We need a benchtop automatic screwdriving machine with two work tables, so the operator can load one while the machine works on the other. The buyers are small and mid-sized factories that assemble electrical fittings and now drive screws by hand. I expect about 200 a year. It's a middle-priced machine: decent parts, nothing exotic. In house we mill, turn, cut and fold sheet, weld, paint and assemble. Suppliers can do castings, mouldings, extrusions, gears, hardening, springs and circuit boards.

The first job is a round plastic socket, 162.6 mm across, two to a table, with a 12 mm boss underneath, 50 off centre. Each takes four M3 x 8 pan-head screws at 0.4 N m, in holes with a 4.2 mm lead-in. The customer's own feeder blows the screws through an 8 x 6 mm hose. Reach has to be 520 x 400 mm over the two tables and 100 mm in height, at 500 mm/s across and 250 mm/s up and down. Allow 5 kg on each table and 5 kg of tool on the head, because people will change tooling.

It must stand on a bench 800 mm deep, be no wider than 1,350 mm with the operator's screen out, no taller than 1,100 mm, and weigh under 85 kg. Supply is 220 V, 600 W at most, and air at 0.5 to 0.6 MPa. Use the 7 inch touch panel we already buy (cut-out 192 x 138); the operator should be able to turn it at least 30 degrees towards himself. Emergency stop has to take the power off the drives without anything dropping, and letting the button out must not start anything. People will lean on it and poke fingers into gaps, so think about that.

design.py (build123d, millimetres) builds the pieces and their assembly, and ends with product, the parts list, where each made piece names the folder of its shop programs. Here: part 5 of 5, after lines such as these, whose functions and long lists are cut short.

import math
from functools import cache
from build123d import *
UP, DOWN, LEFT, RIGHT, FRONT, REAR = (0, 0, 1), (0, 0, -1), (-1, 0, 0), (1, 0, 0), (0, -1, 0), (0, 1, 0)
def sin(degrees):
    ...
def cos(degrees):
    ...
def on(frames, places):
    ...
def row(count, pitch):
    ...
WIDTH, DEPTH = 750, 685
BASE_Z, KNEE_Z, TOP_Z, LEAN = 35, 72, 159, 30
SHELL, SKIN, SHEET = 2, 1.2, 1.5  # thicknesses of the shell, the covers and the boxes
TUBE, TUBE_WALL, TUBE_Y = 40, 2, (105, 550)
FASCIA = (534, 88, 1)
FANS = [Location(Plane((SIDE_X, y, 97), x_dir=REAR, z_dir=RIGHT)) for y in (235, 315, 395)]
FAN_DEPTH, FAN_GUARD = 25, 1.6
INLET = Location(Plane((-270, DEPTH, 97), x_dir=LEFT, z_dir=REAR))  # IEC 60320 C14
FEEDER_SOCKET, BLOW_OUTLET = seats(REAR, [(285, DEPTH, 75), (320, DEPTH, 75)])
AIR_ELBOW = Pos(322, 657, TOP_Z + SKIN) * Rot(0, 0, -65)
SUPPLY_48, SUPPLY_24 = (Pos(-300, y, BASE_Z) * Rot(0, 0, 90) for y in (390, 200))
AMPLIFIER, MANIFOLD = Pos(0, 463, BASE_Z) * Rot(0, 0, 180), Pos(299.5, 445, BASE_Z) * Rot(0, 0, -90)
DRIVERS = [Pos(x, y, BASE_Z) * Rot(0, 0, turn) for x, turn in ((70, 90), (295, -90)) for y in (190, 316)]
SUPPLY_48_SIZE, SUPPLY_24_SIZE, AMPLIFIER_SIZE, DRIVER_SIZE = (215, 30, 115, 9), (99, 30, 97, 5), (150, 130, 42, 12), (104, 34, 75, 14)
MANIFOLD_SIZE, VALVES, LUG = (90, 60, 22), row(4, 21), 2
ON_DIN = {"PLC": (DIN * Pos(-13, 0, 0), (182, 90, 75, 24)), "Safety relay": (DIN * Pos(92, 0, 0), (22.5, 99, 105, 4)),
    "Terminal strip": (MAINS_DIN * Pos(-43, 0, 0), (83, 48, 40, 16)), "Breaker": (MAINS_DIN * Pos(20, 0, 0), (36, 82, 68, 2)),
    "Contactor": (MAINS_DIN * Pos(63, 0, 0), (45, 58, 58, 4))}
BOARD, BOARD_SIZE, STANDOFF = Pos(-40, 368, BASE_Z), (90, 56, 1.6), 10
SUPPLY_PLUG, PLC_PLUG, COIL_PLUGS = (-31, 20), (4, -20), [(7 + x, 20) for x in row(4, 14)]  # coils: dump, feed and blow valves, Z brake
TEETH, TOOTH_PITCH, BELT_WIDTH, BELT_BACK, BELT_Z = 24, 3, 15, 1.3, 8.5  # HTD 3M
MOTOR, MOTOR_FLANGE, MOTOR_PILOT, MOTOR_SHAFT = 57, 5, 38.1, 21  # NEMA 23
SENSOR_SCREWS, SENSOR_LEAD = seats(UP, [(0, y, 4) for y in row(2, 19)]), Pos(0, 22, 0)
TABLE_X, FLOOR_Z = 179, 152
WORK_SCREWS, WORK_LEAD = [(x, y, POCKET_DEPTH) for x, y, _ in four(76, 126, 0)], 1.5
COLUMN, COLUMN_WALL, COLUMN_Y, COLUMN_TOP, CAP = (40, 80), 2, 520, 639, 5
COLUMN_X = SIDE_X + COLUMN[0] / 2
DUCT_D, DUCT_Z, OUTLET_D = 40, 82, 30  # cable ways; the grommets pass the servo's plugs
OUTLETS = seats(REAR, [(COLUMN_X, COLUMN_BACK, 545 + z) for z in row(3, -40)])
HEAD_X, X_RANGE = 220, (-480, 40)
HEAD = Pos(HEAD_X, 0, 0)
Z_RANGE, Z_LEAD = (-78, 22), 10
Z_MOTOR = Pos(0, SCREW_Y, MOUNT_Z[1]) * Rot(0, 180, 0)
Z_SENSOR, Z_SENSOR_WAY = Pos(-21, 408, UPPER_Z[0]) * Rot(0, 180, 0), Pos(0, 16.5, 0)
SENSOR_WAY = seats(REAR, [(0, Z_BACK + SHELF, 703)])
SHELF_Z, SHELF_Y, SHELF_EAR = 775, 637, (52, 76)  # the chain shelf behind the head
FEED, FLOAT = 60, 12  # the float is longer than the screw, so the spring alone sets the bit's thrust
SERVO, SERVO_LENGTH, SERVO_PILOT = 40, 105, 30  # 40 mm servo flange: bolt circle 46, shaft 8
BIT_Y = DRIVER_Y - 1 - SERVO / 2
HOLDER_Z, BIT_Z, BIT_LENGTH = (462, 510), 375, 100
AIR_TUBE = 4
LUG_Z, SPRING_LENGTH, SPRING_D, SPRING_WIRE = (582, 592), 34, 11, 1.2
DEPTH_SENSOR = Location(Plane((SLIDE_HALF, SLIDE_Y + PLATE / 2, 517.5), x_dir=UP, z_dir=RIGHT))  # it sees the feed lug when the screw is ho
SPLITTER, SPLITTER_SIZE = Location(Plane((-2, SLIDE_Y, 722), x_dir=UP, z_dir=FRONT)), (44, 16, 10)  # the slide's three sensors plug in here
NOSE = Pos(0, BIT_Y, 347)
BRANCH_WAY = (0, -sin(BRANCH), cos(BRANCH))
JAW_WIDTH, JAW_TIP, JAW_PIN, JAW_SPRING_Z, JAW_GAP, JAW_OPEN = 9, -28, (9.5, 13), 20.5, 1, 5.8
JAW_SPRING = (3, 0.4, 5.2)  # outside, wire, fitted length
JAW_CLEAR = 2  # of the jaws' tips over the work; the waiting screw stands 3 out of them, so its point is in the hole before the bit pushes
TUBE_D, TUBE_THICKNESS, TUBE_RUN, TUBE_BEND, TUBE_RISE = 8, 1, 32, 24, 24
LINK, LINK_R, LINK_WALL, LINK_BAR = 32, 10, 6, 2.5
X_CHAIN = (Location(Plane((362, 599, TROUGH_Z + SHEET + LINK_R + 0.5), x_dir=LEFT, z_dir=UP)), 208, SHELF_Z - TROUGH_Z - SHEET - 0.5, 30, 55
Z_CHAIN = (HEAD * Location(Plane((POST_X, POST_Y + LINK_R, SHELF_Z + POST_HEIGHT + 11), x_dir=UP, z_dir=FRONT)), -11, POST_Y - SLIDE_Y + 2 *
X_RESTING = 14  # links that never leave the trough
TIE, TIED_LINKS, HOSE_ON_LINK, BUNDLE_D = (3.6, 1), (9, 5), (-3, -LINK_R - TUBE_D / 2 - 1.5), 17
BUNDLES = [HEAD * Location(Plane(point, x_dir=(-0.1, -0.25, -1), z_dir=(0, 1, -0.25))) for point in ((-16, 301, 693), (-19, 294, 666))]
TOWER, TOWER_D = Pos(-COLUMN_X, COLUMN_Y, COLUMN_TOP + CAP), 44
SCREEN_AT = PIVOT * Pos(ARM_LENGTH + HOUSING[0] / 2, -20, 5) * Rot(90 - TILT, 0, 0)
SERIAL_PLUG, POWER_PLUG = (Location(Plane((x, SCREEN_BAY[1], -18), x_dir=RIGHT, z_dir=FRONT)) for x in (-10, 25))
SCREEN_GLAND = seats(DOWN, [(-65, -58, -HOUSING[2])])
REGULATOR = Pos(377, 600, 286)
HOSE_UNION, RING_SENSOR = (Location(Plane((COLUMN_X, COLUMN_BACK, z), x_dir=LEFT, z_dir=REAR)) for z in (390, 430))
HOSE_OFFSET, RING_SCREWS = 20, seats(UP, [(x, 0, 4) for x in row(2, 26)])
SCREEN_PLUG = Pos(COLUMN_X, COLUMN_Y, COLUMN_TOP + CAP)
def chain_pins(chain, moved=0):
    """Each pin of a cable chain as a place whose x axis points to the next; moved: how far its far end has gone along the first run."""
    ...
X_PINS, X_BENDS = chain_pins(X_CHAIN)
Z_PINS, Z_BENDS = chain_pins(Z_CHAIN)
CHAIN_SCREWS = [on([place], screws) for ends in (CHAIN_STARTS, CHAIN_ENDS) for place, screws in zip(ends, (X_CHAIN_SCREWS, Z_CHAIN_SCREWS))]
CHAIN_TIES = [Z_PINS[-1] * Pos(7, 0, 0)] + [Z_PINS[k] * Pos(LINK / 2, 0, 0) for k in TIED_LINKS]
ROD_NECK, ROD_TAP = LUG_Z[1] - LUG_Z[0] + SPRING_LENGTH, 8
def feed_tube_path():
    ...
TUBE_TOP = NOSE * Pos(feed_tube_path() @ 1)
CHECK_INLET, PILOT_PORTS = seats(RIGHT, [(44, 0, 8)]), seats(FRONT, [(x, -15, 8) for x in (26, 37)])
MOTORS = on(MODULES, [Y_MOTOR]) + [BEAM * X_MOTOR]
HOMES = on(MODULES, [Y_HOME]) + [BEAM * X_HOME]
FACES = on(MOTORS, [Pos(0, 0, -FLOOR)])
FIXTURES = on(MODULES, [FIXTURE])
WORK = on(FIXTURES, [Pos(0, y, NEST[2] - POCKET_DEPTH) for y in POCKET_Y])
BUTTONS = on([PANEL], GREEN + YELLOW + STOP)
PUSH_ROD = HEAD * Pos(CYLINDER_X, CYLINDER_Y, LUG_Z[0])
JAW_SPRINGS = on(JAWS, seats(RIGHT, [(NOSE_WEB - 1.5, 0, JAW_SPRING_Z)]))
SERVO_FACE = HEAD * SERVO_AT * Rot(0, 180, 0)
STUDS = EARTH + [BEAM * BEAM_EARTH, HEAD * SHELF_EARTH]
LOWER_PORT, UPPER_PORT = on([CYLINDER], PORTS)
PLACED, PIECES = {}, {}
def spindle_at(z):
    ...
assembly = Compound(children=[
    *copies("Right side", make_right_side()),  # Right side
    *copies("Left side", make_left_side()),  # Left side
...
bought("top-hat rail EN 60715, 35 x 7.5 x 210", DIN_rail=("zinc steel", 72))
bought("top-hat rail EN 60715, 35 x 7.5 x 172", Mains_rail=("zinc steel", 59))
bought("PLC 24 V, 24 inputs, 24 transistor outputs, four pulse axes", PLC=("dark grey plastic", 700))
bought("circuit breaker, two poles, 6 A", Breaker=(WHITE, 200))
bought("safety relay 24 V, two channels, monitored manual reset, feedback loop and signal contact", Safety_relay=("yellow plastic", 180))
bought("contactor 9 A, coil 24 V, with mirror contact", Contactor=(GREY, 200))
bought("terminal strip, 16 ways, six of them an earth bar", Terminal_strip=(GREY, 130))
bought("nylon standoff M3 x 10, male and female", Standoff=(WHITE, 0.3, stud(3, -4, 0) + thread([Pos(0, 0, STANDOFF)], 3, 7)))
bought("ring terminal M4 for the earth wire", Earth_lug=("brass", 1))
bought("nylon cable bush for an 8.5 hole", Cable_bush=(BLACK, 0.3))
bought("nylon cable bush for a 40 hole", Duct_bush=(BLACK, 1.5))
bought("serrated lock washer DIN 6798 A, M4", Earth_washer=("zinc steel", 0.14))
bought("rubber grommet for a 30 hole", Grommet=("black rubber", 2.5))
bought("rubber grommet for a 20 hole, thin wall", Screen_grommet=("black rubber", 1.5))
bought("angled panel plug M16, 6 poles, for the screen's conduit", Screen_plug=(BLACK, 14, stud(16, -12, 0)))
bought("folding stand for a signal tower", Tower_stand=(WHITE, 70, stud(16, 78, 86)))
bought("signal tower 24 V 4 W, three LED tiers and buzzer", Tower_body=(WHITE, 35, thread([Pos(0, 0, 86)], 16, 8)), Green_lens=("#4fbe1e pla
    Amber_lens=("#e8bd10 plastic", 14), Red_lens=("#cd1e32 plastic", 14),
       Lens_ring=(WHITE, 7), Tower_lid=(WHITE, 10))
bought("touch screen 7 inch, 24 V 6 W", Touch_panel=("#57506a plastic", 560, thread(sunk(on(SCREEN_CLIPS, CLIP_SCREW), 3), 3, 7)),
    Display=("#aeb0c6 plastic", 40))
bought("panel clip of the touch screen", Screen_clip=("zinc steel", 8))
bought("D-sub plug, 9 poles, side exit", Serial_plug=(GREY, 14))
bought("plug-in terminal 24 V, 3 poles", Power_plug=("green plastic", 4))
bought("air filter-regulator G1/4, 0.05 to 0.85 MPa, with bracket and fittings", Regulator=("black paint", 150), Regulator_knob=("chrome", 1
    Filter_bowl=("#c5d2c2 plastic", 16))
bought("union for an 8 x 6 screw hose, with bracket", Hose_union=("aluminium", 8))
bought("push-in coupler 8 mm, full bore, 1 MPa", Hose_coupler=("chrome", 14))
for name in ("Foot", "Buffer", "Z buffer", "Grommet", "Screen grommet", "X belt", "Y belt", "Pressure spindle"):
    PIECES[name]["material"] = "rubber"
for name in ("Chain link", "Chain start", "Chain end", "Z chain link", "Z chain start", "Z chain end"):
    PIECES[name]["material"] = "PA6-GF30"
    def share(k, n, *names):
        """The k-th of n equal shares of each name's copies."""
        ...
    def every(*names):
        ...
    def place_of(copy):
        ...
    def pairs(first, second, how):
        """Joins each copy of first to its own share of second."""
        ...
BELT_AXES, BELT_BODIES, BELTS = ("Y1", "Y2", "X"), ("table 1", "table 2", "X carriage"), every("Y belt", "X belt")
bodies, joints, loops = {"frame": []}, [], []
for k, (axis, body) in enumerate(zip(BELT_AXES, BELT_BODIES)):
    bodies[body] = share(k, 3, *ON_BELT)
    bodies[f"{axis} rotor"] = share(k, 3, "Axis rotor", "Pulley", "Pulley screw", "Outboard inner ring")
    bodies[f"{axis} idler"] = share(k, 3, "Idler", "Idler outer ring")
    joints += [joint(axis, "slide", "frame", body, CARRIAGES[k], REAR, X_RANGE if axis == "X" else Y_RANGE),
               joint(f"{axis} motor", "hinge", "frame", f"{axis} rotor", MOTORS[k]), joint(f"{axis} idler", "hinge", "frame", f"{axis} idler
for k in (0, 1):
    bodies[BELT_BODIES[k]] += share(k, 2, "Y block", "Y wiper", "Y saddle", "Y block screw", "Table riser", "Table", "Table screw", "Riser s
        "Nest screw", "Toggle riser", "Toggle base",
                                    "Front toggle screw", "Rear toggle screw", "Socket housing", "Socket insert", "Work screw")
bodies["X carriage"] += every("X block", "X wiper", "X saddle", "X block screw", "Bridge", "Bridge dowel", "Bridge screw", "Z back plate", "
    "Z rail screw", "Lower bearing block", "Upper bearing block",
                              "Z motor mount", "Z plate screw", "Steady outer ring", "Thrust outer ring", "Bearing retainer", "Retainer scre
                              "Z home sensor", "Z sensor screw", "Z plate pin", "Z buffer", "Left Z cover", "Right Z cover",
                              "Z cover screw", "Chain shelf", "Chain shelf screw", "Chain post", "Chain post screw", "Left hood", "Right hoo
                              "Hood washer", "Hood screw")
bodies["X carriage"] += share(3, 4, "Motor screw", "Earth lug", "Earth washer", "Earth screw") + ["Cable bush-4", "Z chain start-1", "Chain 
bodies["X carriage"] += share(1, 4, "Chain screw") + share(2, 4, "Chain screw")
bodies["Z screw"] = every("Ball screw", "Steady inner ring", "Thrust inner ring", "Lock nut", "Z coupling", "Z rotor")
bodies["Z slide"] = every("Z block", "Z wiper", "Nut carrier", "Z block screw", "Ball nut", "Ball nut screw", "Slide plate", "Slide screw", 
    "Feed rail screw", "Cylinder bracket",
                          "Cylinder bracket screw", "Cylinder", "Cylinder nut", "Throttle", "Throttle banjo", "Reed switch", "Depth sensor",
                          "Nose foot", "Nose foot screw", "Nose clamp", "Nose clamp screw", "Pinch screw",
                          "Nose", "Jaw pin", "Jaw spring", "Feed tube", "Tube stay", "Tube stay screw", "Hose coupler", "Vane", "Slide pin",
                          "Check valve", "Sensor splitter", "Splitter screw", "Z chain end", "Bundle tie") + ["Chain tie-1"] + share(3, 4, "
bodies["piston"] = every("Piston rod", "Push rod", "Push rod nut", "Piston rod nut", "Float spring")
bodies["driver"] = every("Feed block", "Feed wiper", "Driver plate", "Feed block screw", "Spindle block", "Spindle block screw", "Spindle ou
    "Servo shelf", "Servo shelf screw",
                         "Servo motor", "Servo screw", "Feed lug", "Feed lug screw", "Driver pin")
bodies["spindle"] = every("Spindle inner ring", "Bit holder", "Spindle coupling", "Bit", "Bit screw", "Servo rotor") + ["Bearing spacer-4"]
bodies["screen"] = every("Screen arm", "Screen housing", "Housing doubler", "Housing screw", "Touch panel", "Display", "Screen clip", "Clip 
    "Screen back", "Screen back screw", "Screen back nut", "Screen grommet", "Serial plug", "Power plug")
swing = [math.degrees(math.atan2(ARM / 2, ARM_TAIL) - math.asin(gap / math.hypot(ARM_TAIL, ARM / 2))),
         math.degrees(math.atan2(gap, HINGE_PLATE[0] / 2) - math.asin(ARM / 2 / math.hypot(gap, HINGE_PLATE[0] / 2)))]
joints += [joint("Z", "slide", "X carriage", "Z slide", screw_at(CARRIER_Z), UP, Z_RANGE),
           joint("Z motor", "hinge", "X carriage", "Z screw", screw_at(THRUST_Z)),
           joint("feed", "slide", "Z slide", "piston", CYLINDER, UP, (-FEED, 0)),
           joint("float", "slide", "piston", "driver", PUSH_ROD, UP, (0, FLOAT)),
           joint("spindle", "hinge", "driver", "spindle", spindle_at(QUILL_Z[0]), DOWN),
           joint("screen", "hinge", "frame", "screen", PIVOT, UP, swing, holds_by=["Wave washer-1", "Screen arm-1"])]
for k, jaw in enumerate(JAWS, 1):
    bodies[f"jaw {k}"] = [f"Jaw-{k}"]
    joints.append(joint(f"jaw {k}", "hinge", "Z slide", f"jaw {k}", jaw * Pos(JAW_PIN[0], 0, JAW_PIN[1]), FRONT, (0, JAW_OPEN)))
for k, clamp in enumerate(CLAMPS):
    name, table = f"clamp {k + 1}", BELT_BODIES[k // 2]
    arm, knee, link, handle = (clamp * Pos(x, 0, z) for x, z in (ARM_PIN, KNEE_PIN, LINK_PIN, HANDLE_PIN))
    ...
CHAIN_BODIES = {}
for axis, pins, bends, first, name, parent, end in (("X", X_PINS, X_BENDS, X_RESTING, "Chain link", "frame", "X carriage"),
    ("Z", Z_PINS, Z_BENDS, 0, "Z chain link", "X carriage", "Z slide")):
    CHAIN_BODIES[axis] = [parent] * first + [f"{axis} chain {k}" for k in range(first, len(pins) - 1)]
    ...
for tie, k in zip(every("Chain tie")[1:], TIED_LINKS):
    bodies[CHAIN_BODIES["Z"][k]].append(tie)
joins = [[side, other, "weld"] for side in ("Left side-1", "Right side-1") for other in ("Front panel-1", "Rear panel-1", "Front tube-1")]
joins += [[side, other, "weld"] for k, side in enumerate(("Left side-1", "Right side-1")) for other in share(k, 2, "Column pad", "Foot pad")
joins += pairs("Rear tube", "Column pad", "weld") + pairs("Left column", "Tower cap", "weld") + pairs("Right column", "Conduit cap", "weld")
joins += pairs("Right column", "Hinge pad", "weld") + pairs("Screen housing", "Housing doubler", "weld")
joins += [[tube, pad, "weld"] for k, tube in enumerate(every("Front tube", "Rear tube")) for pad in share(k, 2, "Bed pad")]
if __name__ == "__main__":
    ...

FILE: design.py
    joins += pairs("Idler", "Idler outer ring", "press") + pairs("Spindle block", "Spindle outer ring", "press") + pairs("Table", "Dowel", "press")
    joins += [join for holder, pressed in (("Nose", "Jaw pin"), ("Pulley bracket", "Outboard outer ring"), ("Beam end plate", "Beam dowel"), ("Nut carrier", "Vane"),
        ("Z back plate", "Z plate pin"), ("Slide plate", "Slide pin"), ("Driver plate", "Driver pin"), ("Nose foot", "Nose foot pin"))
        for join in pairs(holder, pressed, "press")]
    joins += pairs("Column pad", "Column dowel", "press") + pairs("Bridge", "Bridge dowel", "press") + pairs("Ball screw", "Steady inner ring", "press")
    joins += pairs("Bit holder", "Spindle inner ring", "press")
    joins += [[f"{a}-1", f"{b}-1", "clamp"] for a, b in (("Z coupling", "Ball screw"), ("Z coupling", "Z rotor"), ("Spindle coupling", "Bit holder"),
        ("Spindle coupling", "Servo rotor"), ("Nose clamp", "Nose"))]
    joins += pairs("Cylinder", "Reed switch", "clamp") + pairs("Nose", "Feed tube", "glue") + pairs("Nest", "Socket housing", "rests")
    joins += pairs("Legend holder", "Legend card", "glue")
    joins += pairs("Feed tube", "Hose coupler", "press") + [["Throttle banjo-1", "Check valve-1", "press"]]  # pushed into toothed collets, which grip all round
    joins += pairs("Touch panel", "Serial plug", "press") + pairs("Touch panel", "Power plug", "press")  # by their contacts
    joins += [[*pair, "tie"] for pair in zip(["Z chain end-1"] + [f"Z chain link-{k + 1}" for k in TIED_LINKS], every("Chain tie"))]
    joins += [[f"Chain link-{k}", f"Chain link-{k + 1}", "linked"] for k in range(1, X_RESTING)]  # links snap onto each other's pins
    CLINCHED = {"Left side-1": share(0, 3, "Flange nut"), "Right side-1": share(1, 3, "Flange nut"), "Front panel-1": share(4, 6, "Flange nut")
        + every("Button plate nut"),
                "Rear panel-1": share(5, 6, "Flange nut") + every("Inlet nut"), "Electrical plate-1": every("Earth nut"), "Chain trough-1": every("Trough nut"),
                "Screen back-1": every("Screen back nut")}
    joins += [[sheet, clinched, "press"] for sheet, nuts in CLINCHED.items() for clinched in nuts]
    joins += pairs("Column pad", "Duct bush", "press") + [[*pair, "press"] for pair in zip(every("Y bed", "Beam", "Z back plate", "Tower cap"),
        every("Cable bush"))]
    joins += [[rail_copy, f"{name}-1", "snap"] for name, rail_copy in zip(ON_DIN, 2 * ["DIN rail-1"] + 3 * ["Mains rail-1"])]
    joins += pairs("Throttle", "Throttle banjo", "press")  # each banjo swivels stiffly on its valve's O-rings

    # ==================================================================== order of assembly
    def put(names, direction, travel):
        return [{"put": names, "from": list(direction), "travel": travel}]

    def along_axis(names, travel=30, sign=1):
        """Copies that come in along their own z axes, a step for each direction."""
        steps = {}
        for copy in names:
            steps.setdefault(tuple(way(place_of(copy), z=sign)), []).append(copy)
        return [step for direction, same in steps.items() for step in put(same, direction, travel)]

    def fasten(*names, k=0, n=1):
        return [step for name in names for step in along_axis(share(k, n, name), float(PIECES[name]["bought"].rpartition("x")[2]) + 2)]

    def aside(name, steps, direction, travel):
        first, *rest = steps
        return [{"group": name, "steps": [first if "group" in first else {"put": first["put"]}, *rest]}] + put([f"@{name}"], direction, travel)

    def start(*names):
        return [{"put": list(names)}]

    def with_nuts(sheet):
        return start(sheet) + along_axis(CLINCHED[sheet], 10)

    def belt_drive(k):
        """Motor, idler, belt and sensor onto a bed or the beam. The clamp is shut on the endless belt at the bench;
        the slack loop is held aside while each wheel goes in, and is then hooked over it."""
        out, back = way(MOTORS[k]), way(MOTORS[k], *DOWN)
        lower, upper = (share(2 * k + i, 6, "Idler inner ring", "Idler outer ring") for i in (0, 1))
        motor = start(*share(k, 3, "Axis motor", "Axis rotor")) + put(share(k, 3, "Pulley"), out, 40) + fasten("Pulley screw", k=k, n=3)
        wheel = start(*share(k, 3, "Idler")) + put(lower, out, 20) + put(share(k, 4, "Bearing spacer"), out, 15) + put(upper, out, 10)
        slide = start(*share(k, 3, "Idler slide")) + put(share(k, 3, "Idler post"), out, 10) + fasten("Post foot screw", k=k, n=3)
        slide += aside(f"idler {k}", wheel, out, 25) + put(share(k, 3, "Post washer"), out, 10) + fasten("Post screw", k=k, n=3)
        loop = start(BELTS[k]) + put(share(k, 3, "Belt clamp"), way(MOTORS[k], *RIGHT), 10) + put(share(k, 3, "Clamp plate"), way(MOTORS[k], *LEFT), 10)
        bracket = start(*share(k, 3, "Pulley bracket")) + put(share(k, 3, "Outboard inner ring", "Outboard outer ring"), back, 10)
        steps = aside(f"belt {k}", loop + fasten("Clamp plate screw", k=k, n=3), out, 40)
        for name, parts, direction, travel in ((f"motor {k}", motor, back, 50), (f"idler slide {k}", slide, out, 40)):
            group, entry = aside(name, parts, direction, travel)
            steps += [group, {**entry, "aside": {BELTS[k]: way(MOTORS[k], z=45)}}]
        steps += fasten("Motor screw", k=k, n=4)
        steps += put(share(k, 3, "Idler washer"), out, 30) + fasten("Idler slide screw", k=k, n=3)
        steps += put(share(k, 3, "Home sensor"), out, 30) + fasten("Sensor screw", k=k, n=3) + put([f"Cable bush-{k + 1}"], out, 15)
        return steps + aside(f"pulley bracket {k}", bracket, out, 40) + fasten("Pulley bracket screw", k=k, n=3)

    def saddle(k, plate):
        out, back = way(MOTORS[k]), way(MOTORS[k], *DOWN)
        steps = start(plate) + put(share(k, 3, "Flag"), back, 20) + fasten("Flag screw", k=k, n=3) + put(share(k, 3, "Glide pad"), out, 10)
        return aside(f"saddle {k}", steps, out, 40) + fasten("Belt clamp screw", k=k, n=3)

    def end_plates(k, plates, screws_name, n):
        steps = []
        for i, plate in enumerate(plates):
            fitted = [f"Buffer-{2 * k + i + 1}"] + share(i, 2, "Beam dowel") * (k == 2)
            steps += aside(f"end {k} {i}", start(plate) + along_axis(fitted, 12), way(place_of(plate), *FRONT), 30)
        return steps + fasten(screws_name, k=k % n, n=n) + fasten("Jack screw", k=k, n=3)

    def by_way_of(names, travel, onward):
        """Copies that come round a corner: the last stretch is along their own z axes."""
        return [{"put": [copy], "path": [way(place_of(copy), z=travel), onward]} for copy in names]

    def earth(k):
        stack = share(k, 4, "Earth lug", "Earth washer", "Earth screw")
        return by_way_of(stack, 60, [0, 0, -120]) if k == 1 else [step for copy in stack for step in along_axis([copy], 12)]

    def slide_on(k, n, axis, direction, travel):
        return put(share(k, n, f"{axis} block", f"{axis} wiper"), direction, travel)

    def toggle(k):
        steps = start(*share(k, 4, "Toggle base", "Toggle link", "Toggle handle", "Toggle grip", "Toggle arm"))
        finger = start(*share(k, 4, "Pressure spindle")) + put(share(k, 4, "Spindle nut"), UP, 15) + put(share(k, 4, "Finger"), UP, 10)
        return aside(f"toggle {k}", steps + aside(f"finger {k}", finger, UP, 40) + fasten("Finger screw", k=k, n=4), UP, 60)

    order = with_nuts("Right side-1") + put(share(1, 2, "Column pad", "Foot pad"), LEFT, 60) + put(every("Front tube", "Rear tube"), LEFT, 40)
    order += aside("left wall", with_nuts("Left side-1") + put(share(0, 2, "Column pad", "Foot pad"), RIGHT, 60), LEFT, 60)
    order += aside("front wall", with_nuts("Front panel-1"), FRONT, 80) + aside("rear wall", with_nuts("Rear panel-1"), REAR, 40)
    order += put(every("Bed pad"), UP, 15) + put(every("Foot"), DOWN, 20)
    order += by_way_of(every("Duct bush"), 60, [0, 0, -120]) + earth(1)
    order += put(every("Fan"), LEFT, 40) + put(every("Fan guard"), RIGHT, 10) + fasten("Fan screw") + put(every("Fan nut"), LEFT, 10)
    order += put(["Mains inlet-1"], REAR, 60) + fasten("Inlet screw")
    order += put(every("Feeder socket", "Blow outlet"), REAR, 20) + put(["Bulkhead nut-1", "Bulkhead nut-2"], FRONT, 15)
    order += along_axis(["Button plate-1"]) + fasten("Button plate screw") + along_axis(every("Legend holder", "Legend card"))
    order += along_axis(every("Start bezel", "Start button", "Reset bezel", "Reset button", "Stop bezel", "Stop button"))
    order += along_axis(every("Contact block"), 15, -1)
    for k in (0, 1):
        module = start(f"Y bed-{k + 1}") + put([f"Y rail-{k + 1}"], UP, 40) + fasten("Y rail screw", k=k, n=2) + slide_on(k, 2, "Y", FRONT, 280)
        order += aside(f"Y module {k + 1}", module + belt_drive(k) + end_plates(k, share(k, 2, "Y end plate"), "Y end screw", 2), UP, 120)
    order += fasten("Bed screw") + aside("floor", with_nuts("Electrical plate-1"), DOWN, 20) + fasten("Electrical plate screw")
    order += put(every("DIN rail", "Mains rail", "Standoff"), UP, 130) + fasten("DIN rail screw") + put(["Interface board-1"], UP, 130) + fasten("Board screw") + earth(0)
    order += put(every("Motor supply", "Logic supply", "Servo amplifier", "Stepper driver", "Valve block"), UP, 130) + fasten("Unit screw") + put(every(*ON_DIN), UP, 130)
    order += put(every("Left deck", "Middle deck"), UP, 50)
    order += aside("right deck", start("Right deck-1") + put(["Air elbow-1"], UP, 20) + put(["Bulkhead nut-3"], DOWN, 15), UP, 60) + fasten("Deck screw")
    order += saddle(0, "Y saddle-1") + saddle(1, "Y saddle-2") + fasten("Y block screw")
    order += put(every("Y cover"), UP, 30) + fasten("Y cover screw") + put(every("Table riser"), UP, 30)
    for k in (0, 1):
        order += aside(f"table {k + 1}", start(f"Table-{k + 1}") + put(share(k, 2, "Dowel"), UP, 15), UP, 30)
    order += fasten("Table screw", "Riser screw") + put(every("Nest", "Toggle riser"), UP, 40) + fasten("Nest screw") + put(every("Socket housing", "Socket insert"), UP, 40)
    order += fasten("Work screw")
    order += toggle(0) + toggle(1) + toggle(2) + toggle(3) + fasten("Front toggle screw", "Rear toggle screw")
    order += along_axis(every("Column dowel"), 15) + aside("left column", start("Left column-1") + put(["Tower cap-1"], UP, 20), LEFT, 40)
    beam = start("Beam-1") + put(every("X rail"), FRONT, 40) + fasten("X rail screw") + slide_on(0, 1, "X", RIGHT, 260) + belt_drive(2) + earth(2)
    beam += end_plates(2, every("Beam end plate"), "Beam end screw", 1) + saddle(2, "X saddle-1") + fasten("X block screw")
    order += fasten("Column screw", n=2) + aside("beam", beam, RIGHT, 20) + fasten("Beam screw", n=2)
    order += aside("right column", start("Right column-1") + put(["Hinge pad-1"], UP, 150) + put(["Conduit cap-1"], UP, 20), RIGHT, 40)
    order += fasten("Column screw", "Beam screw", k=1, n=2) + put(["Column strip-1"], LEFT, 20)
    order += put(["Column strip-2"], RIGHT, 20) + fasten("Strip screw")
    order += put(["Beam cover-1"], FRONT, 30) + fasten("Beam cover screw") + along_axis(every("Grommet", "Screen plug"), 15)

    carrier = start("Ball screw-1", "Ball nut-1") + put(["Nut carrier-1"], DOWN, 200) + fasten("Ball nut screw") + put(["Vane-1"], UP, 15)
    carrier += put(every("Steady inner ring", "Steady outer ring"), DOWN, 15)
    z_module = start("Z back plate-1") + put(every("Z plate pin")[:2], REAR, 15) + put(["Z rail-1"], FRONT, 20) + fasten("Z rail screw") + slide_on(0, 1, "Z", UP, 170)
    z_module += aside("carrier", carrier, FRONT, 40) + fasten("Z block screw")
    z_module += aside("lower block", start("Lower bearing block-1") + along_axis(["Z buffer-1"], 8), DOWN, 30)
    z_module += aside("upper block", start("Upper bearing block-1") + put(["Z buffer-2", "Z home sensor-1"], DOWN, 10) + fasten("Z sensor screw"), UP, 70)
    z_module += put(share(0, 2, "Thrust inner ring", "Thrust outer ring"), UP, 35) + put(share(1, 2, "Thrust inner ring", "Thrust outer ring"), UP, 30)
    z_module += put(["Lock nut-1"], UP, 20) + put(["Bearing retainer-1"], UP, 25) + fasten("Retainer screw") + put(["Z coupling-1"], UP, 20)
    z_module += put(["Z motor mount-1"], UP, 20) + put(every("Z plate pin")[2:], REAR, 16) + fasten("Z plate screw")
    z_module += put(every("Z motor", "Z rotor"), UP, 30) + fasten("Motor screw", k=3, n=4) + put(["Left Z cover-1"], LEFT, 30)
    z_module += put(["Right Z cover-1"], RIGHT, 30) + fasten("Z cover screw")
    order += [step for k in (1, 2) for step in aside(f"bridge {k}", start(f"Bridge-{k}") + put([f"Bridge dowel-{k}"], FRONT, 30), FRONT, 30)]
    order += aside("Z module", z_module, FRONT, 40) + fasten("Bridge screw") + aside("trough", with_nuts("Chain trough-1"), UP, 20) + fasten("Trough screw")
    order += put(["Chain shelf-1"], REAR, 20) + fasten("Chain shelf screw") + along_axis(every("Hood washer") + ["Cable bush-4"], 12)
    order += put(["Left hood-1"], LEFT, 40) + put(["Right hood-1"], RIGHT, 40) + fasten("Hood screw")
    order += put(every("Chain post"), UP, 20) + fasten("Chain post screw") + earth(3)

    quill = start("Spindle block-1") + put(share(1, 2, "Spindle inner ring", "Spindle outer ring"), DOWN, 15)
    quill += put(share(0, 2, "Spindle inner ring", "Spindle outer ring"), DOWN, 10)
    quill += put(["Bit holder-1"], DOWN, 35) + put(["Bearing spacer-4"], UP, 20) + put(["Spindle coupling-1"], UP, 20)
    driver = start("Driver plate-1") + put(every("Driver pin"), FRONT, 10) + aside("quill", quill, FRONT, 20) + fasten("Spindle block screw")
    driver += put(["Feed lug-1"], REAR, 20) + fasten("Feed lug screw")
    driver += put(["Float spring-1"], UP, 20) + put(["Push rod-1"], UP, 60) + put(["Push rod nut-1"], DOWN, 15)
    nose = start("Nose-1") + along_axis(every("Jaw spring"), 10) + put(["Jaw-1"], RIGHT, 15) + put(["Jaw-2"], LEFT, 15) + along_axis(every("Jaw pin"), 20)
    nose += put(["Feed tube-1"], BRANCH_WAY, 15)
    order += aside("slide", start("Slide plate-1") + put(every("Slide pin"), FRONT, 10), FRONT, 20) + fasten("Slide screw")
    order += put(["Feed rail-1"], FRONT, 20) + fasten("Feed rail screw") + slide_on(0, 1, "Feed", UP, 170)
    foot = start("Nose foot-1") + put(every("Nose foot pin"), UP, 10) + put(["Nose clamp-1"], UP, 20) + fasten("Nose clamp screw")
    order += aside("nose foot", foot + put(["Tube stay-1"], UP, 10) + fasten("Tube stay screw"), FRONT, 30) + fasten("Nose foot screw")
    order += aside("driver", driver, FRONT, 50) + fasten("Feed block screw") + put(["Servo shelf-1"], FRONT, 50) + fasten("Servo shelf screw")
    order += put(every("Servo motor", "Servo rotor"), UP, 30) + fasten("Servo screw") + put(["Bit-1"], DOWN, 115) + fasten("Bit screw")
    order += aside("nose", nose, DOWN, 40) + fasten("Pinch screw") + put(["Hose coupler-1"], UP, 20)
    cylinder = start("Cylinder-1", "Piston rod-1") + put(["Cylinder bracket-1"], DOWN, 30) + put(["Cylinder nut-1"], DOWN, 20)
    order += aside("cylinder", cylinder + put(["Piston rod nut-1"], DOWN, 15), UP, 40) + fasten("Cylinder bracket screw")
    order += put(every("Throttle", "Throttle banjo"), RIGHT, 15) + put(every("Check valve", "Sensor splitter"), FRONT, 15) + fasten("Splitter screw")
    order += put(every("Reed switch"), FRONT, 20) + put(["Depth sensor-1"], RIGHT, 20) + fasten("Depth sensor screw") + put(every("Chain washer"), UP, 10)
    order += put(["Chain start-1", "Chain end-1"], UP, 20) + put(["Z chain start-1"], REAR, 20) + put(["Z chain end-1"], FRONT, 20) + fasten("Chain screw")
    order += [{"put": [link], "in_place": "threaded"} for link in every("Chain link", "Z chain link")]
    order += [{"put": [tie], "in_place": "tied"} for tie in every("Chain tie", "Bundle tie")]

    screen = start("Screen housing-1") + along_axis(["Housing doubler-1"], 45, -1) + put(["Screen arm-1"], LEFT, 20) + fasten("Housing screw")
    screen += along_axis(every("Touch panel", "Display"), 40) + along_axis(every("Screen clip"), 45, -1)
    screen += fasten("Clip screw") + by_way_of(every("Serial plug", "Power plug"), 7, way(SCREEN_AT, z=-40))
    screen += aside("screen back", with_nuts("Screen back-1"), way(SCREEN_AT, *DOWN), 30) + fasten("Screen back screw")
    screen += along_axis(["Screen grommet-1"], 10)
    order += put(["Screen hinge-1"], FRONT, 20) + fasten("Hinge screw") + aside("screen", screen, FRONT, 30)
    order += put(every("Friction washer", "Wave washer"), FRONT, 25) + fasten("Pivot screw")
    order += put(["Cable bush-5"], UP, 15) + put(["Tower stand-1"], UP, 20) + fasten("Tower screw")
    order += put(every("Tower body", "Green lens", "Amber lens", "Red lens", "Lens ring", "Tower lid"), UP, 20)
    order += put(every("Regulator", "Regulator knob", "Filter bowl", "Hose union", "Ring sensor"), REAR, 30)
    order += fasten("Regulator screw", "Union screw", "Ring sensor screw")

    # ==================================================================== cables
    def cable(d, finish, *path):
        """path: corners, rounded to a fourth number or to 3.3 diameters; places, passed along their x axes; and the names of the bodies that carry what follows."""
        body, nodes, through = "frame", [], []
        for item in path:
            if isinstance(item, str):
                body = item
            elif isinstance(item, Location):
                nodes.append((body, item.position, 0, Vector(way(item, *RIGHT))))
            else:
                nodes.append((body, Vector(*item[:3]), item[3] if len(item) > 3 else 3.3 * d, None))
        legs = [b[1] - a[1] for a, b in zip(nodes, nodes[1:])]
        turns = [0, *(math.tan(math.radians(u.get_angle(v)) / 2) * bool(node[2]) for node, u, v in zip(nodes[1:], legs, legs[1:])), 0]
        room = [leg.length / (s + t + 1e-9) for leg, s, t in zip(legs, turns, turns[1:])]
        for k, (body, at, radius, heading) in enumerate(nodes):
            before, after = max(k - 1, 0), min(k, len(legs) - 1)
            reach = min(radius * max(turns[k], 1), turns[k] * room[before], turns[k] * room[after])
            for leg, step in ((legs[before], -reach), (legs[after], reach)):
                spot = at + leg.normalized() * step
                if not through or (spot - Vector(through[-1][1])).length > 2:
                    through.append([body, [round(v, 2) for v in spot], [round(v, 3) for v in (leg if heading is None else heading).normalized()]])
        return {"d": d, "finish": finish, "through": through}

    def slack(*corners):
        return [(*corner, 200) for corner in corners]

    def lead(place, x, y, z, direction, length=25):
        """A terminal, and the point in front of it."""
        return [point(place, x, y, z), point(place, *(Vector(x, y, z) + Vector(direction) * length))]

    LOOM_Z, TRUNK_X, ALLEY_X = 88, 185, 30  # the wiring runs under the Y beds and beside the PLC, and crosses under the tubes

    def to_trunk(points, hand):
        return points + [(hand * TRUNK_X, points[-1][1], LOOM_Z)]

    def terminal(place, size, k):
        """The wire enters from the side, and its screw faces up."""
        length, width, height, ways = size
        points = lead(place, row(ways, (length - 20) / ways)[k], 1.5 - width / 2, height - 8, FRONT, 28)
        return points if place is AMPLIFIER else to_trunk(points, math.copysign(1, place.position.X))

    def din(name, k, side):
        """side: 1 to the left of the PLC's rail and behind the mains rail, -1 to the right and in front."""
        place, (length, width, height, ways) = ON_DIN[name]
        x, y, z = point(place, row(ways, length / (ways + 0.3))[k], side * width / 2, 0.7 * height - 3)
        if name in ("PLC", "Safety relay"):
            return [(x, y, z), (-TRUNK_X if side > 0 else ALLEY_X, y, z)]
        return [(x, y, z), (x, DEPTH - 11 if side > 0 else TUBE_Y[1] + 2, z)]

    def loom(d, finish, first, last, *beyond):
        """From a terminal to another, or to a way out of the base."""
        ends = (x0, y0, _), (x1, y1, _) = first[-1][:3], last[-1][:3]
        lane = min(TUBE_Y, key=lambda y: abs(y - y0) + abs(y - y1)) + 2 * (len(cables) % 7) - 6
        one_trunk = x0 == x1 or x0 * x1 > 0 and min(abs(x0), abs(x1)) > 100 or min(y0, y1) > TUBE_Y[1] + TUBE
        crossing = [(x, lane, LOOM_Z) for x, y, _ in ends if abs(y - lane) > 7 * d and not one_trunk]
        cables.append(cable(d, finish, *first, *crossing, *last[::-1], *beyond))

    def duct(lane):
        """One of sixteen lanes through the duct into the right column."""
        y, rise = COLUMN_Y + row(4, 7.5)[lane % 4], row(4, 7.5)[lane // 4]
        return [(COLUMN_X + 2 - rise, y, DUCT_Z + rise), (320, y, DUCT_Z + rise), (TRUNK_X, y, LOOM_Z)]

    def outlet(lane, k, angle):
        """Up a lane and out through the k-th grommet."""
        x, y, z = point(OUTLETS[k], 7.5 * cos(angle), 7.5 * sin(angle))
        return [(x, min(duct(lane)[0][1], y - 30), z), (x, y + 55, z)]

    def in_chain(axis, y):
        pins = X_PINS if axis == "X" else Z_PINS
        links = [item for body, pin in zip(CHAIN_BODIES[axis], pins) for item in (body, pin * Pos(LINK / 2, y, 0))]
        return [pins[0] * Pos(-34, y, 0), *links, "X carriage" if axis == "X" else "Z slide", pins[-1] * Pos(21, y, 0)]

    def to_head(d, finish, source, lane, k, angle, y, *beyond):
        """From the base through the column and the X chain, then forward; y is its place across the chain."""
        (_, across_y, low), (_, _, high), out = point(X_PINS[0], y=y), point(X_PINS[-1], y=y), outlet(lane, k, angle)
        loom(d, finish, source, duct(lane), *out, (438 + 3 * d, out[1][1], out[1][2] + 8), (440, across_y, low), *in_chain("X", y),
            (beyond[0][0], across_y, high), *beyond)

    def to_slide(y):
        """From the X chain's end across the shelf and through the Z chain."""
        x, back, _ = point(Z_PINS[0], y=y)
        return [(x, back, SHELF_Z + LINK_R), *in_chain("Z", y), point(Z_PINS[-1], 50, y)]

    def bundled(angle):
        return [tie * Pos(0, 4.4 * cos(angle), 4.4 * sin(angle)) for tie in BUNDLES]

    def valve(k, y):
        return to_trunk(lead(MANIFOLD, VALVES[k], y, MANIFOLD_SIZE[2] + 35, UP, 24), 1)

    def on_board(x, y):
        return to_trunk(lead(BOARD, x, y, STANDOFF + BOARD_SIZE[2] + 7, UP, LOOM_Z - BASE_Z - STANDOFF - 7), -1)

    def lug(k, reach=14):
        return lead(STUDS[k], 17, 0, 2.2, RIGHT, reach)

    # Rails. 220 V 6 A: fused inlet, breaker, then the logic supply, and through the contactor the motor supply and the servo amplifier.
    #        48 V 7.3 A: motor supply to the four stepper drivers (6 A peak each, motors 4 A and 3 A).
    #        24 V 3.2 A: logic supply to the terminal strip, and from there to PLC, safety relay, interface board and the three fans.
    # Y1, Y2, X and Z: PLC pulse cable to each stepper driver; a 1 mm2 motor cable and an encoder cable from it to the motor.
    # Spindle: PLC to the servo amplifier; a power cable with earth core and an encoder cable through both chains. Z brake and the dump, feed and blow valves:
    #   interface board, switched by the PLC.
    # PLC inputs: four home sensors; two cylinder switches and the depth sensor, through the splitter; ring sensor, pressure switch, four buttons, and the
    #   safety relay's signal contact. PLC outputs: tower, feeder socket; serial link and 24 V to the screen.
    # Earth: from the inlet to a screw on the shell and one on the plate, and on to the earth bar; from there to both supplies, to the amplifier, whose earth
    #   terminal takes the servo's core, and to screws on the beam and on the X carriage.
    # Stop button: two closed contacts to the safety relay, which drops the contactor and the interface board's supply, so the drives stop, the brake closes and
    #   the air is dumped, while the check valve keeps the driver up. The signal contact makes the PLC end its cycle and clear its outputs.
    # Letting the stop button out starts nothing: the relay pulls in again only when a reset button is pressed and let go, and only if the contactor's mirror
    #   contact shows that it has opened. A start button then begins with homing.
    # In both chains the lines lie in one layer, with the air tubes between power and signals.
    cables, WIRE, EARTH_WIRE, SLEEVE, AIR = [], "black rubber", "green-yellow plastic", "#77758c plastic", "#e4e4ea plastic"
    for k, colour in enumerate(("brown plastic", "blue plastic")):
        loom(3, colour, lead(INLET, 12 - 24 * k, 0, -55, DOWN, 70), din("Breaker", k, -1))
        behind_rail = din("Breaker", k, 1)
        loom(3, colour, behind_rail + [(-100, y, behind_rail[0][2]) for y in (behind_rail[1][1], TUBE_Y[1])] + [(-TRUNK_X, TUBE_Y[1], LOOM_Z)],
            terminal(SUPPLY_24, SUPPLY_24_SIZE, k))
        loom(3, colour, behind_rail, din("Contactor", k, 1))
        loom(3, colour, to_trunk(din("Contactor", k, -1), -1), terminal(SUPPLY_48, SUPPLY_48_SIZE, k))
        loom(3, colour, din("Contactor", k, -1), terminal(AMPLIFIER, AMPLIFIER_SIZE, 5 + k))
    loom(3, EARTH_WIRE, lead(INLET, 0, 8, -55, DOWN, 30), lug(0))
    loom(3, EARTH_WIRE, lead(INLET, 0, 8, -55, DOWN, 20), lug(1))

    loom(3, EARTH_WIRE, lug(0, 60), din("Terminal strip", 0, -1))
    loom(3, EARTH_WIRE, din("Terminal strip", 1, -1), terminal(SUPPLY_24, SUPPLY_24_SIZE, 2))
    loom(3, EARTH_WIRE, din("Terminal strip", 2, -1), terminal(SUPPLY_48, SUPPLY_48_SIZE, 2))
    loom(3, EARTH_WIRE, din("Terminal strip", 3, -1), terminal(AMPLIFIER, AMPLIFIER_SIZE, 4))
    loom(5, WIRE, terminal(SUPPLY_24, SUPPLY_24_SIZE, 4), din("Terminal strip", 7, -1))
    loom(4, WIRE, din("Terminal strip", 9, -1), din("PLC", 23, 1))
    loom(4, WIRE, din("Terminal strip", 11, -1), din("Safety relay", 3, 1))
    loom(4, WIRE, din("Safety relay", 2, 1), din("Contactor", 3, -1))  # coil
    loom(4, WIRE, din("Safety relay", 1, 1), din("Contactor", 2, -1))  # mirror contact
    loom(4, WIRE, din("Safety relay", 0, 1), on_board(*SUPPLY_PLUG))
    loom(4, WIRE, din("Safety relay", 3, -1), din("PLC", 20, -1))  # signal contact
    loom(5, WIRE, din("PLC", 19, 1), on_board(*PLC_PLUG))
    loom(5, WIRE, din("PLC", 18, 1), terminal(AMPLIFIER, AMPLIFIER_SIZE, 11))
    for x, source in zip(VALVES, [on_board(*plug) for plug in COIL_PLUGS[:3]] + [din("PLC", 19, -1)]):
        loom(3, WIRE, source, to_trunk(lead(MANIFOLD, x, -30, 44, FRONT, 30), 1))
    loom(5, WIRE, din("PLC", 17, 1), lead(FEEDER_SOCKET, 0, 0, -12, DOWN, 120))
    for k, fan_place in enumerate(FANS):
        loom(3, WIRE, din("Terminal strip", 13 + k, -1), to_trunk([point(fan_place, -15, 27, -SHELL - FAN_DEPTH), point(fan_place, -15, 27, -110)], 1))
    for k, button in enumerate(BUTTONS):
        contacts = [lead(button, math.copysign(8, button.position.X - 1), y, -FASCIA[2] - SHELL - 44, DOWN, 38) for y in (10, -10)]
        if k < 4:
            loom(4, WIRE, contacts[0], din("PLC", 4 + k, -1))
        if k > 1:  # the second contacts of the reset buttons, and the stop button's pair
            loom(4, WIRE, contacts[1], din("Safety relay", k // 4, -1))
    Y1_DRIVER, Y2_DRIVER, Z_DRIVER, X_DRIVER = ([terminal(driver, DRIVER_SIZE, k) for k in (0, 4, 9, 13)] for driver in DRIVERS)
    for k, (pulse, supply, _, _) in enumerate((Y1_DRIVER, Y2_DRIVER, Z_DRIVER, X_DRIVER)):
        loom(4, WIRE, din("PLC", 8 + k, 1), pulse)
        loom(5, WIRE, terminal(SUPPLY_48, SUPPLY_48_SIZE, 8 - k), supply)
    for k, driver in enumerate((Y1_DRIVER, Y2_DRIVER)):
        loom(7, WIRE, driver[3], lead(FACES[k], 0, -MOTOR / 2, -60, FRONT, 50))
        loom(5, WIRE, driver[2], lead(FACES[k], 10, 0.7 - MOTOR / 2, -84, FRONT, 50))
        loom(3, WIRE, din("PLC", 8 + k, -1), [point(HOMES[k], 0, 3.5, 9), *(point(HOMES[k] * SENSOR_LEAD, z=z) for z in (9, LOOM_Z - FLOOR_Z))])
    loom(5, WIRE, din("PLC", 16, 1), [(x, COLUMN_Y, DUCT_Z) for x in (-COLUMN_X, -320, -TRUNK_X)], point(TOWER, z=100))
    loom(6, WIRE, din("PLC", 15, 1), duct(1), point(SCREEN_PLUG, 4, 0, -60), point(SCREEN_PLUG, 4, 0, -12))
    gland = SCREEN_AT * SCREEN_GLAND[0]
    cables.append(cable(13, WIRE, point(SCREEN_PLUG, 16, 0, 12), *slack((444, 520, 654), (458, 530, 490)),
        "screen", *slack((640, 590, 600), point(gland, z=105)), point(gland, z=-2)))
    cables.append(cable(6, WIRE, "screen", point(gland, z=-2), *lead(SCREEN_AT * SERIAL_PLUG, -21.5, 0, 20, LEFT, 33.5)[::-1]))
    cables.append(cable(3, WIRE, "screen", point(gland, z=-2), point(gland, z=-14), point(SCREEN_AT, -40, -74, -18),
        *lead(SCREEN_AT * POWER_PLUG, 0, 0, 11, UP, 25)[::-1]))
    loom(7, WIRE, X_DRIVER[3], duct(7), *outlet(7, 2, 0), *lead(FACES[2], MOTOR / 2, 0, -66, RIGHT, 38)[::-1])
    loom(5, WIRE, X_DRIVER[2], duct(11), *outlet(11, 2, 100), *lead(FACES[2], MOTOR / 2 - 0.7, 10, -86, RIGHT, 42)[::-1])
    loom(3, WIRE, din("PLC", 10, -1), duct(3), *outlet(3, 2, 180), (290, 580, 520), (250, 536, 545),
        *(point(HOMES[2] * SENSOR_LEAD, z=z) for z in (-26, 9)), point(HOMES[2], 0, 3.5, 9))
    loom(3, WIRE, din("PLC", 11, -1), duct(15), *outlet(15, 2, 260), *lead(RING_SENSOR, -9, 0, 22, LEFT, 18)[::-1])
    loom(3, EARTH_WIRE, din("Terminal strip", 4, -1), duct(13), *outlet(13, 2, 215), (290, 575, 528), *lug(2, 25)[::-1])

    z_motor, servo = HEAD * Z_MOTOR, [lead(SERVO_FACE, SERVO / 2 + 7, 0, -share_of_length * SERVO_LENGTH, RIGHT, 32)[::-1] for share_of_length in (0.3, 0.85)]
    to_head(7, SLEEVE, Z_DRIVER[3], 5, 0, 45, 17.5, *slack((255, 464, 812), (190, 462, 820), (98, 452, 772), (128, 420, 746)), point(z_motor, MOTOR / 2, 4, -28))
    to_head(5, SLEEVE, Z_DRIVER[2], 4, 1, 0, -17.5, *slack((262, 452, 835), (172, 445, 838), (160, 416, 812)), point(z_motor, MOTOR / 2 - 0.7, 0, -90))
    to_head(4, WIRE, on_board(*COIL_PLUGS[3]), 8, 0, 350, 7.5, *slack((266, 470, 800), (266, 416, 790)), point(z_motor, -MOTOR / 2, 0, -68))
    to_head(3, WIRE, din("PLC", 12, -1), 12, 1, 90, -12.7, (260, 545, 783), (258, 505, 758), (HEAD_X, 486, 756), *lead(HEAD * SENSOR_WAY[0], 0, 0, 15, DOWN, 42),
        *(point(HEAD * Z_SENSOR * Z_SENSOR_WAY, z=z) for z in (-39, 9)), point(HEAD * Z_SENSOR, 0, 3.5, 9))
    to_head(3, EARTH_WIRE, din("Terminal strip", 5, -1), 14, 0, 195, 11.7, *lug(3)[::-1])
    to_head(7, SLEEVE, terminal(AMPLIFIER, AMPLIFIER_SIZE, 3), 6, 0, 135, 25.5, *to_slide(11), (201, 318, 745), *bundled(330),
        "driver", *slack((186, 284, 622), (104, 304, 545), (138, 338, 484)), *servo[0])
    cables.append({**cables[-1], "d": 2.5, "finish": EARTH_WIRE})  # the earth core inside that cable
    to_head(6, SLEEVE, terminal(AMPLIFIER, AMPLIFIER_SIZE, 0), 9, 1, 180, -24.5, *to_slide(-11.3), (212, 322, 742), *bundled(90),
        "driver", *slack((186, 290, 618), (178, 296, 541), (243, 295, 541), (248, 312, 668), (161, 323, 672)), *servo[1])
    box = HEAD * SPLITTER
    to_head(5, WIRE, din("PLC", 13, -1), 0, 1, 270, -7.9, *to_slide(-5.1)[:-1], *lead(box, SPLITTER_SIZE[0] / 2, 0, 5, RIGHT, 12)[::-1])
    sockets = [lead(box, x, 0, SPLITTER_SIZE[2] + 5, UP, 14) for x in row(3, 9)]
    for k, socket in enumerate(sockets[:2]):
        cables.append(cable(3, WIRE, "Z slide", *socket, *lead(place_of(f"Reed switch-{k + 1}"), 0, -11, 10 - 20 * k, (0, 0, 1 - 2 * k), 18)[::-1]))
    cables.append(cable(3, WIRE, "Z slide", *sockets[2], (226, 365, 790), (248, 377, 789), (247, 382, 760), *lead(HEAD * DEPTH_SENSOR, 16, -2, 3.5, RIGHT, 30)[::-1]))
    inlet, (pilot_out, pilot_in) = LOWER_PORT * CHECK_INLET[0], on([LOWER_PORT], PILOT_PORTS)
    to_head(AIR_TUBE, AIR, valve(1, 16), 10, 0, 245, 2.5, *to_slide(4.8), *slack((196, 332, 762), (183, 328, 715), (235, 312, 700)), *lead(inlet, 0, 0, -8, UP, 34)[::-1])
    to_head(AIR_TUBE, AIR, valve(1, -2), 2, 0, 295, -2.5, *to_slide(0.1), *slack((230, 335, 760)), *lead(pilot_in, 0, 0, -8, UP, 36)[::-1])
    cables.append(cable(AIR_TUBE, AIR, "Z slide", *lead(pilot_out, 0, 0, -8, UP, 28), *lead(UPPER_PORT, 10, 0, 8, RIGHT, 28)[::-1]))
    loom(8, "#86b67c plastic", lead(REGULATOR, -34, 0, -22, DOWN, 90)[:1], [point(AIR_ELBOW, 16, 0, 12), (*point(AIR_ELBOW, 62, 0, 12), 44)])
    cables.append(cable(8, "#86b67c plastic", point(AIR_ELBOW, z=-12), point(AIR_ELBOW, z=-62), *lead(MANIFOLD, -MANIFOLD_SIZE[0] / 2, -8, 11, LEFT, 90)[::-1]))
    cables.append(cable(8, AIR, *lead(BLOW_OUTLET, 0, 0, -12, DOWN, 70), *lead(MANIFOLD, -MANIFOLD_SIZE[0] / 2, 12, 11, LEFT, 50)[::-1]))
    # The screw hose: from its coupler up the front of the head, tied to the Z chain up to its crown, and in a free loop to the union, where the feeder's hose plugs in
    tube_top, backward = point(HEAD * TUBE_TOP), Rot(0, 0, 180)
    on_chain = [item for k in range(TIED_LINKS[0], TIED_LINKS[1] - 1, -1) for item in (CHAIN_BODIES["Z"][k], Z_PINS[k] * Pos(LINK / 2, *HOSE_ON_LINK) * backward)]
    cables.append(cable(TUBE_D, "#d5d7dd plastic", "Z slide", tube_top, *slack((*tube_top[:2], 470), (208, 280, 545), (200, 281, 630)),
        *(place * backward for place in bundled(215)[::-1]), *slack((208, 312, 745), (216, 352, 790)), CHAIN_TIES[0] * Pos(0, *HOSE_ON_LINK) * backward, *on_chain,
        "X carriage", *slack((222, 480, 996), (262, 640, 940), (300, 880, 800)), "frame",
        *slack((310, 870, 600), (450, 780, 500)), (*point(RING_SENSOR, 0, 80, HOSE_OFFSET), 70), point(HOSE_UNION, 0, -14, HOSE_OFFSET)))

    def roll(axis, position):
        chain, rest, first, free, moved = (X_CHAIN, X_BENDS, X_RESTING, (19, 27), -position) if axis == "X" else (Z_CHAIN, Z_BENDS, 0, (2, 6), position)
        bends = chain_pins(chain, moved)[1]
        return {axis: position, **{f"{axis} chain {k}": round(bends[k] - rest[k], 2) for k in range(first, chain[3]) if k not in free}}

    def traverse(x0, x1, tables, seconds, parts=12):
        return [{"move": {**roll("X", x0 + (x1 - x0) * k / parts), **{name: a + (b - a) * k / parts for name, (a, b) in tables.items()}},
            "seconds": seconds / parts, "steady": True} for k in range(1, parts + 1)]

    def drive_screw(turns):
        driven = {"feed": -FEED, "float": SEATED_FLOAT, "spindle": 360 * turns, "jaw 1": 4, "jaw 2": 4}
        return [{"move": roll("Z", WORK_Z), "seconds": 0.3}, {"move": driven, "seconds": 0.45},
            {"move": {"feed": 0, "float": 0, "jaw 1": 0, "jaw 2": 0}, "seconds": 0.2}, {"move": roll("Z", 0), "seconds": 0.25}]

    holes = [(work * Pos(*WORK_SCREWS[3])).position for work in WORK]
    over_x, over_y = [hole.X - HEAD_X for hole in holes], [BIT_Y - hole.Y for hole in holes]
    WORK_Z = holes[0].Z + JAW_CLEAR - NOSE.position.Z - JAW_TIP
    SEATED_FLOAT = holes[0].Z + 1 - (BIT_Z + WORK_Z - FEED)
    show = traverse(0, over_x[3], {"Y2": (0, over_y[3])}, 0.4, 1) + drive_screw(3) + [{"move": {"Y2": over_y[2]}, "seconds": 0.5}] + drive_screw(6)
    show += traverse(over_x[2], over_x[0], {"Y2": (over_y[2], 0), "Y1": (0, over_y[0])}, 1) + drive_screw(9)
    show += traverse(over_x[0], 0, {"Y1": (over_y[0], 0)}, 1)

    product = {
        "name": "Dual-platform automatic screwdriving machine",
        "yearly": 200,
        "pieces": PIECES,
        "bodies": bodies,
        "joins": joins,
        "joints": joints,
        "loops": loops,
        "couples": [couple for k, (axis, belt_copy) in enumerate(zip(BELT_AXES, BELTS)) for couple in (
            {"follows": f"{axis} motor", "drive": axis, "ratio": 360 / (TEETH * TOOTH_PITCH), "between": share(k, 3, "Pulley", "Belt clamp"),
            "belt": belt_copy},
            {"follows": f"{axis} idler", "drive": f"{axis} motor", "between": share(k, 3, "Idler", "Pulley"), "belt": belt_copy})]
        + [{"follows": "Z motor", "drive": "Z", "ratio": -360 / Z_LEAD, "between": ["Ball screw-1", "Ball nut-1"], "unit": True}],
        # Belts: 1.2 N m running and 2 N m held on a radius of 11.46. Z: 0.45 and 1.2 N m on a lead of 10 at 90%. Feed: 173 mm2 at 0.5 and 0.6 MPa.
        "drives": [{"joint": axis, "by": share(k, 3, "Axis motor", "Axis rotor"), "rated": 100, "peak": 170, "speed": 500} for k, axis in enumerate(BELT_AXES)]
            + [
            {"joint": "Z", "by": ["Z motor-1", "Z rotor-1"], "rated": 250, "peak": 670, "speed": 250, "brake": True},
            {"joint": "feed", "by": ["Cylinder-1", "Piston rod-1"], "rated": 85, "peak": 100, "speed": 300},
            {"joint": "spindle", "by": ["Servo motor-1", "Servo rotor-1"], "rated": 0.48, "peak": 1.9, "speed": 18000}],
        "tools": [{"on": "Bit-1", "at": point(spindle_at(BIT_Z)), "payload_kg": 5}]
            + [{"on": f"Table-{k + 1}", "at": point(FIXTURES[k]), "payload_kg": 5} for k in (0, 1)],
        "springs": [{"copy": "Float spring-1", "from": ["driver", point(PUSH_ROD, z=LUG_Z[1] - LUG_Z[0])], "to": ["piston", point(PUSH_ROD, z=ROD_NECK)]}]
        + [{"copy": f"Jaw spring-{k}", "from": ["Z slide", point(seat)], "to": [f"jaw {k}", point(seat, z=JAW_SPRING[2])]} for k,
            seat in enumerate(JAW_SPRINGS, 1)],
        "stops": [{"joint": f"jaw {k}", "at": end, "between": [f"Jaw-{k}", "Nose-1"]} for k in (1, 2) for end in (0, JAW_OPEN)]
            + [{"joint": "screen", "at": end, "between": ["Screen arm-1", "Screen hinge-1"]} for end in swing]
        + [{"joint": "float", "at": end, "between": ["Feed lug-1", other]} for end, other in ((0, "Push rod nut-1"), (FLOAT, "Push rod-1"))],
        "cables": cables,
        "order": order,
        "show": show,
        "carries": [{"on": [f"Nest-{k}"], "newtons": 150} for k in (1, 2)],  # 5 kg of work and the bit's thrust
        "spec": {"grams": 75000, "volts": 220, "watts": 600, "size": [1200, None, 972],
                 "flows": [{"of": "air", "in": point(HEAD * NOSE, *feed_tube_path() @ 0.97), "out": point(HEAD * NOSE, z=-1), "bore": 5.6}]},
    }
